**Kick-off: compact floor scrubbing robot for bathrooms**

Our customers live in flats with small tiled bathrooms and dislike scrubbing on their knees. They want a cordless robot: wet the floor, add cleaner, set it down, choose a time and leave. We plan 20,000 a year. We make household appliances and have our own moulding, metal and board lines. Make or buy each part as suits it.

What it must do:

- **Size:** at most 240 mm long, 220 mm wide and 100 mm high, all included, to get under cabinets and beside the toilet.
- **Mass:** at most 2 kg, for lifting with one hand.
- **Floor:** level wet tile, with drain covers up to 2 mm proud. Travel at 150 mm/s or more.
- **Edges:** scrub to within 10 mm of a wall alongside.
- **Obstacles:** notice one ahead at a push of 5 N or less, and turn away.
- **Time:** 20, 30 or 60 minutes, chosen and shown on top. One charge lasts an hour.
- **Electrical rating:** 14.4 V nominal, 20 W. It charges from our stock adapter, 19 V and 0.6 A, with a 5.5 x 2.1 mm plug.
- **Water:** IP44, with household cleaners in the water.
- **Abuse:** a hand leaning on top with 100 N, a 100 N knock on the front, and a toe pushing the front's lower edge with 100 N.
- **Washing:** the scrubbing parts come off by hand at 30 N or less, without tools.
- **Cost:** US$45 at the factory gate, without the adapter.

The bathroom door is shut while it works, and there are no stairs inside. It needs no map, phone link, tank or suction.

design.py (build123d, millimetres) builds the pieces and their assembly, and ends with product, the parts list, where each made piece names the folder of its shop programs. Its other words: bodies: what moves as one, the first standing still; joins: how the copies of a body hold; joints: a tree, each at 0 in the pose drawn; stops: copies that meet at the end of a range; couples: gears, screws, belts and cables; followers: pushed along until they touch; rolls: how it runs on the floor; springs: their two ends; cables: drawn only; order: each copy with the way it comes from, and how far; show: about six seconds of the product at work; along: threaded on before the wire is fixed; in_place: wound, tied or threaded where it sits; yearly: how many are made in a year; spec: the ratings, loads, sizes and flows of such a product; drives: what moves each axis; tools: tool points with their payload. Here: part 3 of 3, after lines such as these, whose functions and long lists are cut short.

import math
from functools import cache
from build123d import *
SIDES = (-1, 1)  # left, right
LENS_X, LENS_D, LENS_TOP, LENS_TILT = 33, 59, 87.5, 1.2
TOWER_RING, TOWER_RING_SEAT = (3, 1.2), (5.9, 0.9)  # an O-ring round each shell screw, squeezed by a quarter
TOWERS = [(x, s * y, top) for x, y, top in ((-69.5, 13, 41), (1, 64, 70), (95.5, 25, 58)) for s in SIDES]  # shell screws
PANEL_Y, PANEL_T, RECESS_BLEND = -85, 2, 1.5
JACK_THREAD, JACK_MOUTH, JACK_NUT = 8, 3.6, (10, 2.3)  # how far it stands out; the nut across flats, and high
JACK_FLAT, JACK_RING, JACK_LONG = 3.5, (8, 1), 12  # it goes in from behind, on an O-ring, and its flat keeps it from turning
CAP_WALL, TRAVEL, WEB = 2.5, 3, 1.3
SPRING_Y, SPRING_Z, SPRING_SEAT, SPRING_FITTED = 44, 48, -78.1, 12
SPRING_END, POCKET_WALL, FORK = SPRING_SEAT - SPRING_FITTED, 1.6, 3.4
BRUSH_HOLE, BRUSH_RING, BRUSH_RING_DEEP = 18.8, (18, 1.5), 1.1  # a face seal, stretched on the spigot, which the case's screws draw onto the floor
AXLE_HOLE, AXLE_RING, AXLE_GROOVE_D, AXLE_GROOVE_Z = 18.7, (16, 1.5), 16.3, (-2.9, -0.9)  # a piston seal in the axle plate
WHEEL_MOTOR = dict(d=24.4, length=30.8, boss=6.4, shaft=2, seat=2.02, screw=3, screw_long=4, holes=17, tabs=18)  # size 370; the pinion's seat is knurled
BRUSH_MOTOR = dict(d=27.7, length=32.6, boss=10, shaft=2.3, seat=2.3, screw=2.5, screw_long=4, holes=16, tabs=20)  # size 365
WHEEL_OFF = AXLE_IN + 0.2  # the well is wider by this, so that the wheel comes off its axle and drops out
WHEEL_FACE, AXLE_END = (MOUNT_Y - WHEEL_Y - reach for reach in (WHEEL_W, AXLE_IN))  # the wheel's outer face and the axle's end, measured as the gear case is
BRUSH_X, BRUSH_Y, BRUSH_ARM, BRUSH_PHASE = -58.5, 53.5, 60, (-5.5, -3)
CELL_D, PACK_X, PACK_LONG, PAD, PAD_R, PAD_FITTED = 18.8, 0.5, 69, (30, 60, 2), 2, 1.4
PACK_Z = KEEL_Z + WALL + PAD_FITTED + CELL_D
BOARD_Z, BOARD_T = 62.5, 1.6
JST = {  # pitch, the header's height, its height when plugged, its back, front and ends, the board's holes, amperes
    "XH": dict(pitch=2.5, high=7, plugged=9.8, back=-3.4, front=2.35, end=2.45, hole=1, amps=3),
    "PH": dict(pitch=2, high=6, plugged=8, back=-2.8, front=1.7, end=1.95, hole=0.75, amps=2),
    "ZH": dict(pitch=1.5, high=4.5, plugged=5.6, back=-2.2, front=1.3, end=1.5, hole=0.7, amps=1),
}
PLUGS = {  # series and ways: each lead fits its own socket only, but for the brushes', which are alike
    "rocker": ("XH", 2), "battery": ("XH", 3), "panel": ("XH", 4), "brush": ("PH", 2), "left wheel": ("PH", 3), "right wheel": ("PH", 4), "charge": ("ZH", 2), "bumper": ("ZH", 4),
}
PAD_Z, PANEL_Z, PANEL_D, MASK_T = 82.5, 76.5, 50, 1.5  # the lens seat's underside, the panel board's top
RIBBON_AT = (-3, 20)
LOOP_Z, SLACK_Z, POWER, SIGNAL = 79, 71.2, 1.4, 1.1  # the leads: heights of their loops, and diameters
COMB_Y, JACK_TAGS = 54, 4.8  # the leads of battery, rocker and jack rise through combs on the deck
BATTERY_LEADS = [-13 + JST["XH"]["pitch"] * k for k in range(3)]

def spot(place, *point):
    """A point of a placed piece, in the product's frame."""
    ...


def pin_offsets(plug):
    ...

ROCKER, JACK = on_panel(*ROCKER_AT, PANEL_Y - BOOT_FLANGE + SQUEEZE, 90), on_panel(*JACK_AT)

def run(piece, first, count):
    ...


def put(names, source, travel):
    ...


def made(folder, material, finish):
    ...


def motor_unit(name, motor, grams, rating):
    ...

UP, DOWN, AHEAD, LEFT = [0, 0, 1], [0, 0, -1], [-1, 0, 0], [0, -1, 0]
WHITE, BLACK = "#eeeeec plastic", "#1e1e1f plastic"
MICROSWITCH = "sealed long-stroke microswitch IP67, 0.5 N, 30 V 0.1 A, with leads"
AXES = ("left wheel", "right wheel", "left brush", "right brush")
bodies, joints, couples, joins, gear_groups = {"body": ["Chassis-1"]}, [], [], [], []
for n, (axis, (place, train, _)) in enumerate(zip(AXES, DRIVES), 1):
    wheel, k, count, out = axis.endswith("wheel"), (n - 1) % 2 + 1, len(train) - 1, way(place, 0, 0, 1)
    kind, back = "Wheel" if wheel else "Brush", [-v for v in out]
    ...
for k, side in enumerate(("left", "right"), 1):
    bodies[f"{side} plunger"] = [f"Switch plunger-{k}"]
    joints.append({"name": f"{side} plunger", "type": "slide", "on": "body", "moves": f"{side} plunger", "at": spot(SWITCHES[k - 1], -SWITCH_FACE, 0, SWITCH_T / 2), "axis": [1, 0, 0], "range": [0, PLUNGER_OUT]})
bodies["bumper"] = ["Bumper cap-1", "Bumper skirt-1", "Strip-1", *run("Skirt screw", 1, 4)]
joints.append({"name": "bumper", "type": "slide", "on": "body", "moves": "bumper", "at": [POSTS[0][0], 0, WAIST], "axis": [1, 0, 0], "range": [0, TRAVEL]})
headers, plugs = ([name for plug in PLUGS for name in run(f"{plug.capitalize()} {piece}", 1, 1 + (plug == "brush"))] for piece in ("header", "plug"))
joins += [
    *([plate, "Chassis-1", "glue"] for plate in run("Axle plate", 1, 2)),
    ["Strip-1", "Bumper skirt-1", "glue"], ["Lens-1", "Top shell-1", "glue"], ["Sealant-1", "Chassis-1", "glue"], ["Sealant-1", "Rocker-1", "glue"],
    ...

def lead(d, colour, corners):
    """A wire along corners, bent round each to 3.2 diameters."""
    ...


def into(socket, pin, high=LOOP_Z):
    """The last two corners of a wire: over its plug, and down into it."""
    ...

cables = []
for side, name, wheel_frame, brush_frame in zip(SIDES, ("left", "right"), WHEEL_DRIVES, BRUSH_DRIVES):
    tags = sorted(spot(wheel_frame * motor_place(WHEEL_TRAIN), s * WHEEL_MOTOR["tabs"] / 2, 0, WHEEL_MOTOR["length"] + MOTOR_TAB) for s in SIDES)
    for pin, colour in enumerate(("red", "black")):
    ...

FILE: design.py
for pin, colour in enumerate(("red", "black")):
    over, end = into("rocker", pin)
    _, y, z = spot(ROCKER, SIDES[pin] * 3.5, 0, -17.1)
    cables.append(lead(POWER, "red", [(over[0], y, z), (over[0], -COMB_Y, z), (over[0], -COMB_Y, LOOP_Z), over, end]))
    x, y, z = spot(JACK, SIDES[pin] * JACK_TAGS / 2, 0, -JACK_LONG)
    cables.append(lead(SIGNAL, colour, [(x, y, z), (x, -COMB_Y, z), (x, -COMB_Y, LOOP_Z), *into("charge", pin)]))
for pin, (x, colour) in enumerate(zip(BATTERY_LEADS, ("red", "white", "black"))):
    z = PACK_Z + CELL_D / 2
    cables.append(lead(POWER, colour, [(x, PACK_LONG / 2, z), (x, COMB_Y, z), (x, COMB_Y, LOOP_Z), *into("battery", pin)]))
# The panel's leads lie in a loop, long enough to lay the top shell beside the chassis while they are plugged in.
for pin, u in enumerate(pin_offsets("panel")):
    x, y = LENS_X + RIBBON_AT[0] + u, RIBBON_AT[1]
    over, end = into("panel", pin)
    loop = [(x, y), (x, u - 10), (80 - u, u - 10), (80 - u, 55 - u), (over[0], 55 - u)]
    cables.append(lead(SIGNAL, "grey", [(x, y, PANEL_Z - BOARD_T), *((*p, SLACK_Z) for p in loop), (*loop[-1], LOOP_Z), over, end]))

product = {
    "name": "Floor scrubbing robot",
    "yearly": 20000,
    "pieces": {
        "Chassis": made("chassis", "ABS", WHITE),
        "Axle plate": made("axle_plate", "ABS", WHITE),
        "Top shell": made("top_shell", "ABS", WHITE),
        "Bumper cap": made("bumper_cap", "ABS", WHITE),
        "Bumper skirt": made("bumper_skirt", "ABS", WHITE),
        "Strip": made("strip", "rubber EPDM", "#8c8a8e rubber"),
        "Grommet": made("grommet", "rubber EPDM", "black rubber"),
        "Lens": made("lens", "acrylic", "#26262a plastic"),
        "Light mask": made("light_mask", "ABS", WHITE),
        "Diffuser": made("diffuser", "PET", "white plastic"),
        "Switch cover": made("switch_cover", "silicone", "clear"),
        "Jack plug": made("jack_plug", "silicone", "black rubber"),
        "Deck": made("deck", "ABS V0", "grey plastic"),
        "Wheel case": made("wheel_case", "zinc", "black paint"),
        "Brush case": made("brush_case", "zinc", "black paint"),
        "Wheel cover": made("wheel_cover", "PA6-GF30", BLACK),
        "Brush cover": made("brush_cover", "zinc", "zinc"),
        "Wheel hub": made("wheel_hub", "acetal (POM)", BLACK),
        "Tyre": made("tyre", "TPE", "black rubber"),
        "Brush hub": made("brush_hub", "PP", BLACK),
        "Fast cluster": made("fast_cluster", "acetal (POM)", "white plastic"),
        "Slow cluster": made("slow_cluster", "sintered steel", "steel"),
        "Output gear": made("output_gear", "sintered steel", "steel"),
        "Wheel pinion": made("wheel_pinion", "brass C360", "brass"),
        "Brush pinion": made("brush_pinion", "brass C360", "brass"),
        "Axle": made("axle", "stainless steel 303", "stainless steel"),
        "Spindle": made("spindle", "stainless steel 303", "stainless steel"),
        "Bumper spring": made("bumper_spring", "stainless steel 304", "stainless steel"),
        "Key spring": made("key_spring", "spring steel", "tin"),
        "Battery pad": made("battery_pad", "foam", "black foam"),
        "Main board": made("main_board", "FR4", "green plastic"),
        "Panel board": made("panel_board", "FR4", "green plastic"),
        **motor_unit("Wheel", WHEEL_MOTOR, (50, 1), "DC motor 370 with knurled shaft and PTC thermal protector, 12 V 6000 rpm 2.5 W"),
        **motor_unit("Brush", BRUSH_MOTOR, (61, 1), "DC motor 365 with PTC thermal protector, 12 V 7000 rpm 5 W"),
        "Battery": {"bought": "lithium battery pack 4S1P 18650, 14.4 V 2.6 Ah, with protection board and thermistor", "finish": "blue plastic", "grams": 205},
        "Rocker": {"bought": "snap-in rocker switch KCD1, 21 x 15, 250 V 6 A, with leads", "finish": "black plastic", "grams": 4},
        "Sealant": {"bought": "MS polymer adhesive sealant", "finish": "white rubber", "material": "rubber"},  # no silicone, which would creep onto the contacts
        "Jack": {
            "bought": "sealed DC socket 5.5 x 2.1 for rear mounting, M8 x 1, 30 V 3 A, with leads", "finish": "black plastic", "grams": 2.5,
            "threads": [{"male": True, "d": JACK_THREAD, "pitch": 1, "from": [0, 0, JACK_MOUTH], "to": [0, 0, -PANEL_T]}],
        },
        "Jack nut": {
            "bought": "panel nut M8x1, 10 across flats", "finish": "blackened steel", "material": "brass",
            "threads": [{"male": False, "d": JACK_THREAD, "pitch": 1, "from": [0, 0, 0], "to": [0, 0, JACK_NUT[1]]}],
        },
        "Bumper switch": {"bought": MICROSWITCH, "finish": "black plastic", "grams": 1.5},
        "Switch plunger": {"bought": MICROSWITCH, "finish": "red plastic", "grams": 0.1},
        "Key foil": {"bought": "self-adhesive copper foil dot, 10 mm", "finish": "copper", "material": "copper"},
        "Vent": {"bought": "self-adhesive PTFE vent membrane, 8 mm", "finish": "white plastic", "grams": 0.02},
        "Outer tuft": {"bought": "tuft of PBT filament 0.4 mm, 3 x 28, with its staple", "finish": "#c9c6c4 plastic", "material": "PBT", "grams": 0.3},
        "Inner tuft": {"bought": "tuft of PBT filament 0.35 mm, 5 x 14, with its staple", "finish": "#c9c6c4 plastic", "material": "PBT", "grams": 0.3},
        "Bearing outer ring": {"bought": "BEARING 686"},  # sealed, 2RS
        "Bearing inner ring": {"bought": "BEARING 686"},
        "Axle bush": {"bought": "sintered bronze bush 6 x 10 x 4, ISO 2795", "finish": "bronze", "material": "sintered bronze"},
        "End bush": {"bought": "sintered bronze bush 4 x 7 x 4, ISO 2795", "finish": "bronze", "material": "sintered bronze"},
        "Lip seal": {"bought": "shaft seal with dust lip 8 x 14 x 4, FKM", "finish": "brown rubber", "material": "rubber FKM"},
        **{name: {"bought": f"ORING {bore}x{cord}", "material": "rubber EPDM"} for name, (bore, cord) in (
            ("Wheel O-ring", AXLE_RING), ("Brush O-ring", BRUSH_RING), ("Jack O-ring", JACK_RING), ("Tower ring", TOWER_RING),
        )},
        "Gasket": {"bought": "closed-cell silicone sponge cord 2 mm, joined to a ring", "finish": "grey foam", "material": "foam"},
        "Wheel gear pin": {"bought": "ISO2338 2.5x20"},
        "Brush gear pin": {"bought": "ISO2338 2.5x16"},
        # the machine screws have a locking patch
        "Cover screw": {"bought": "ISO7045 M3x8"},
        "Wheel motor screw": {"bought": "ISO7045 M3x4"},
        "Brush motor screw": {"bought": "ISO7045 M2.5x4"},

        **{name: {"bought": f"TAPPING {size}", "finish": "stainless steel"} for name, size in (
            ("Shell screw", "2.9x13"), ("Drive screw", "2.9x16"), ("Foot screw", "2.9x9.5"), ("Deck screw", "2.9x9.5"),
            ("Skirt screw", "2.9x13"), ("Board screw", "2.2x6.5"), ("Switch screw", "2.2x9.5"),
        )},
        **{
            f"{name.capitalize()} {part}": {"bought": f"JST {kind} {ways}-way {part}, {JST[kind]['amps']} A", "finish": "#f2eedd plastic", "grams": 0.1 * ways}
            for name, (kind, ways) in PLUGS.items() for part in ("header", "plug")
        },
    },
    "bodies": bodies,
    "joins": joins,
    "joints": joints,
    "couples": couples,
    "stops": [{"joint": "bumper", "at": end, "between": ["Bumper cap-1", "Chassis-1"]} for end in (0, TRAVEL)],
    "followers": [{"joint": f"{side} plunger", "between": [f"Switch plunger-{k}", "Bumper cap-1"], "toward": -1} for k, side in enumerate(("left", "right"), 1)],
    "springs": [{"copy": f"Bumper spring-{k}", "from": ["body", [SPRING_SEAT, s * SPRING_Y, SPRING_Z]], "to": ["bumper", [SPRING_END, s * SPRING_Y, SPRING_Z]]} for k, s in enumerate(SIDES, 1)],
    # Wheels: 4 mN m x 81 x 0.65 rated, 10 mN m at the driver's limit. Brushes: 7.8 mN m x 27 x 0.72 rated, 14.5 mN m at the cut-off. Speeds without load.
    "drives": [
        *({"joint": axis, "by": [f"Wheel motor-{k}", f"Wheel rotor-{k}"], "rated": 0.2, "peak": 0.5, "speed": 440} for k, axis in enumerate(AXES[:2], 1)),
        *({"joint": axis, "by": [f"Brush motor-{k}", f"Brush rotor-{k}"], "rated": 0.15, "peak": 0.28, "speed": 1550} for k, axis in enumerate(AXES[2:], 1)),
    ],
    "tools": [{"on": f"Brush hub-{k}", "at": [BRUSH_X, s * BRUSH_Y, 0], "payload_kg": 0} for k, s in enumerate(SIDES, 1)],
    "rolls": {"along": AHEAD, "wheels": [["left wheel", "Tyre-1"], ["right wheel", "Tyre-2"]]},
    "cables": cables,
    "order": [
        {"put": ["Chassis-1"]},
        put(run("Axle plate", 1, 2), UP, 60),  # a jig on the drives' bosses holds them while the cement sets
        {"group": "rocker", "steps": [{"put": ["Rocker-1"]}, put("Switch cover-1", LEFT, 12)]},
        put("@rocker", LEFT, 30),
        {"put": ["Sealant-1"], "in_place": "poured"},
        {"group": "jack", "steps": [{"put": ["Jack-1"]}, put("Jack O-ring-1", LEFT, 12)]},
        {"put": ["@jack"], "path": [[0, JACK_MOUTH + PANEL_T + 0.5, 0], [0, 0, 40]]},
        put("Jack plug-1", LEFT, 15),
        put("Jack nut-1", LEFT, 15),  # the stopper hangs aside on its strap
        *gear_groups,
        *(step for k, (s, axis) in enumerate(zip(SIDES, AXES), 1) for step in (
            {"put": [f"@{axis} drive"], "path": [[0, s * (AXLE_END - 1.2), 0], [0, 0, 70]]}, put(run("Foot screw", 2 * k - 1, 2), UP, 45),
        )),
        *(put(f"@{axis} drive", UP, 55) for axis in AXES[2:]),
        put(run("Drive screw", 1, 8), UP, 45),
        put(run("Bumper switch", 1, 2) + run("Switch plunger", 1, 2), UP, 35),
        put(run("Switch screw", 1, 4), UP, 35),
        put("Grommet-1", UP, 35),  # the switches' leads are laid in the notch first
        put("Battery pad-1", UP, 70),
        put("Battery-1", UP, 70),
        {"group": "deck", "steps": [{"put": ["Deck-1"]}, put("Battery pad-2", DOWN, 35)]},
        put("@deck", UP, 55),
        put(run("Deck screw", 1, 3), UP, 45),
        {"group": "main board", "steps": [{"put": ["Main board-1"]}, put(headers, UP, 10)]},
        put("@main board", UP, 30),
        put(run("Board screw", 4, 4), UP, 25),
        put(plugs, UP, 15),  # the top shell lies beside, on the panel's leads
        put("Gasket-1", UP, 35),
        put(run("Tower ring", 1, len(TOWERS)), UP, 45),
        {"group": "panel", "steps": [{"put": ["Panel board-1"]}, put("Key spring-1", UP, 10), put("Light mask-1", UP, 12), put("Diffuser-1", UP, 10)]},
        {"group": "lens", "steps": [{"put": ["Lens-1"]}, put("Key foil-1", DOWN, 10)]},
        {"group": "top", "steps": [{"put": ["Top shell-1"]}, put("@lens", UP, 10), put("Vent-1", UP, 40), put("@panel", DOWN, 45), put(run("Board screw", 1, 3), DOWN, 40)]},
        put("@top", UP, 50),
        put(run("Shell screw", 1, 6), DOWN, 75),
        put(run("Bumper spring", 1, 2), UP, 40),  # each stays in its pocket by its own force
        put("Bumper cap-1", UP, 50),
        put("Bumper skirt-1", DOWN, 60),
        put(run("Skirt screw", 1, 4), DOWN, 50),
        put("Strip-1", AHEAD, 60),
        *({"put": [f"@{axis}"], "path": [[0, s * WHEEL_OFF, 0], [0, 0, -55]]} for s, axis in zip(SIDES, AXES)),
        *(put(f"@{axis}", DOWN, 30) for axis in AXES[2:]),
    ],
    "show": [
        {"move": {"roll": 300, "left brush": -1440, "right brush": 1440}, "seconds": 2.2, "steady": True},
        {"move": {"bumper": TRAVEL, "left brush": -1620, "right brush": 1620}, "seconds": 0.3, "steady": True},
        {"move": {"roll": 270, "bumper": 0, "left brush": -1980, "right brush": 1980}, "seconds": 0.6, "steady": True},
        {"move": {"roll": 0, "left brush": -3600, "right brush": 3600}, "seconds": 2.6, "steady": True},
    ],
    "spec": {
        "size": [214, 190, 88], "grams": 1750,  # the width is the body's: strip and bristles stand out of it
        "volts": 14.4, "watts": 20, "ip": 44, "run_hours": 1,
        "loads": [  # a knock, a toe against the skirt's hem, and a hand that leans on it
            {"joint": "bumper", "newtons": 100}, {"on": "Bumper skirt-1", "newtons": 100, "way": [1, 0, 0], "at": [-98.5, 0, 12]}, {"on": "Top shell-1", "newtons": 100, "way": DOWN},
        ],
    },
}
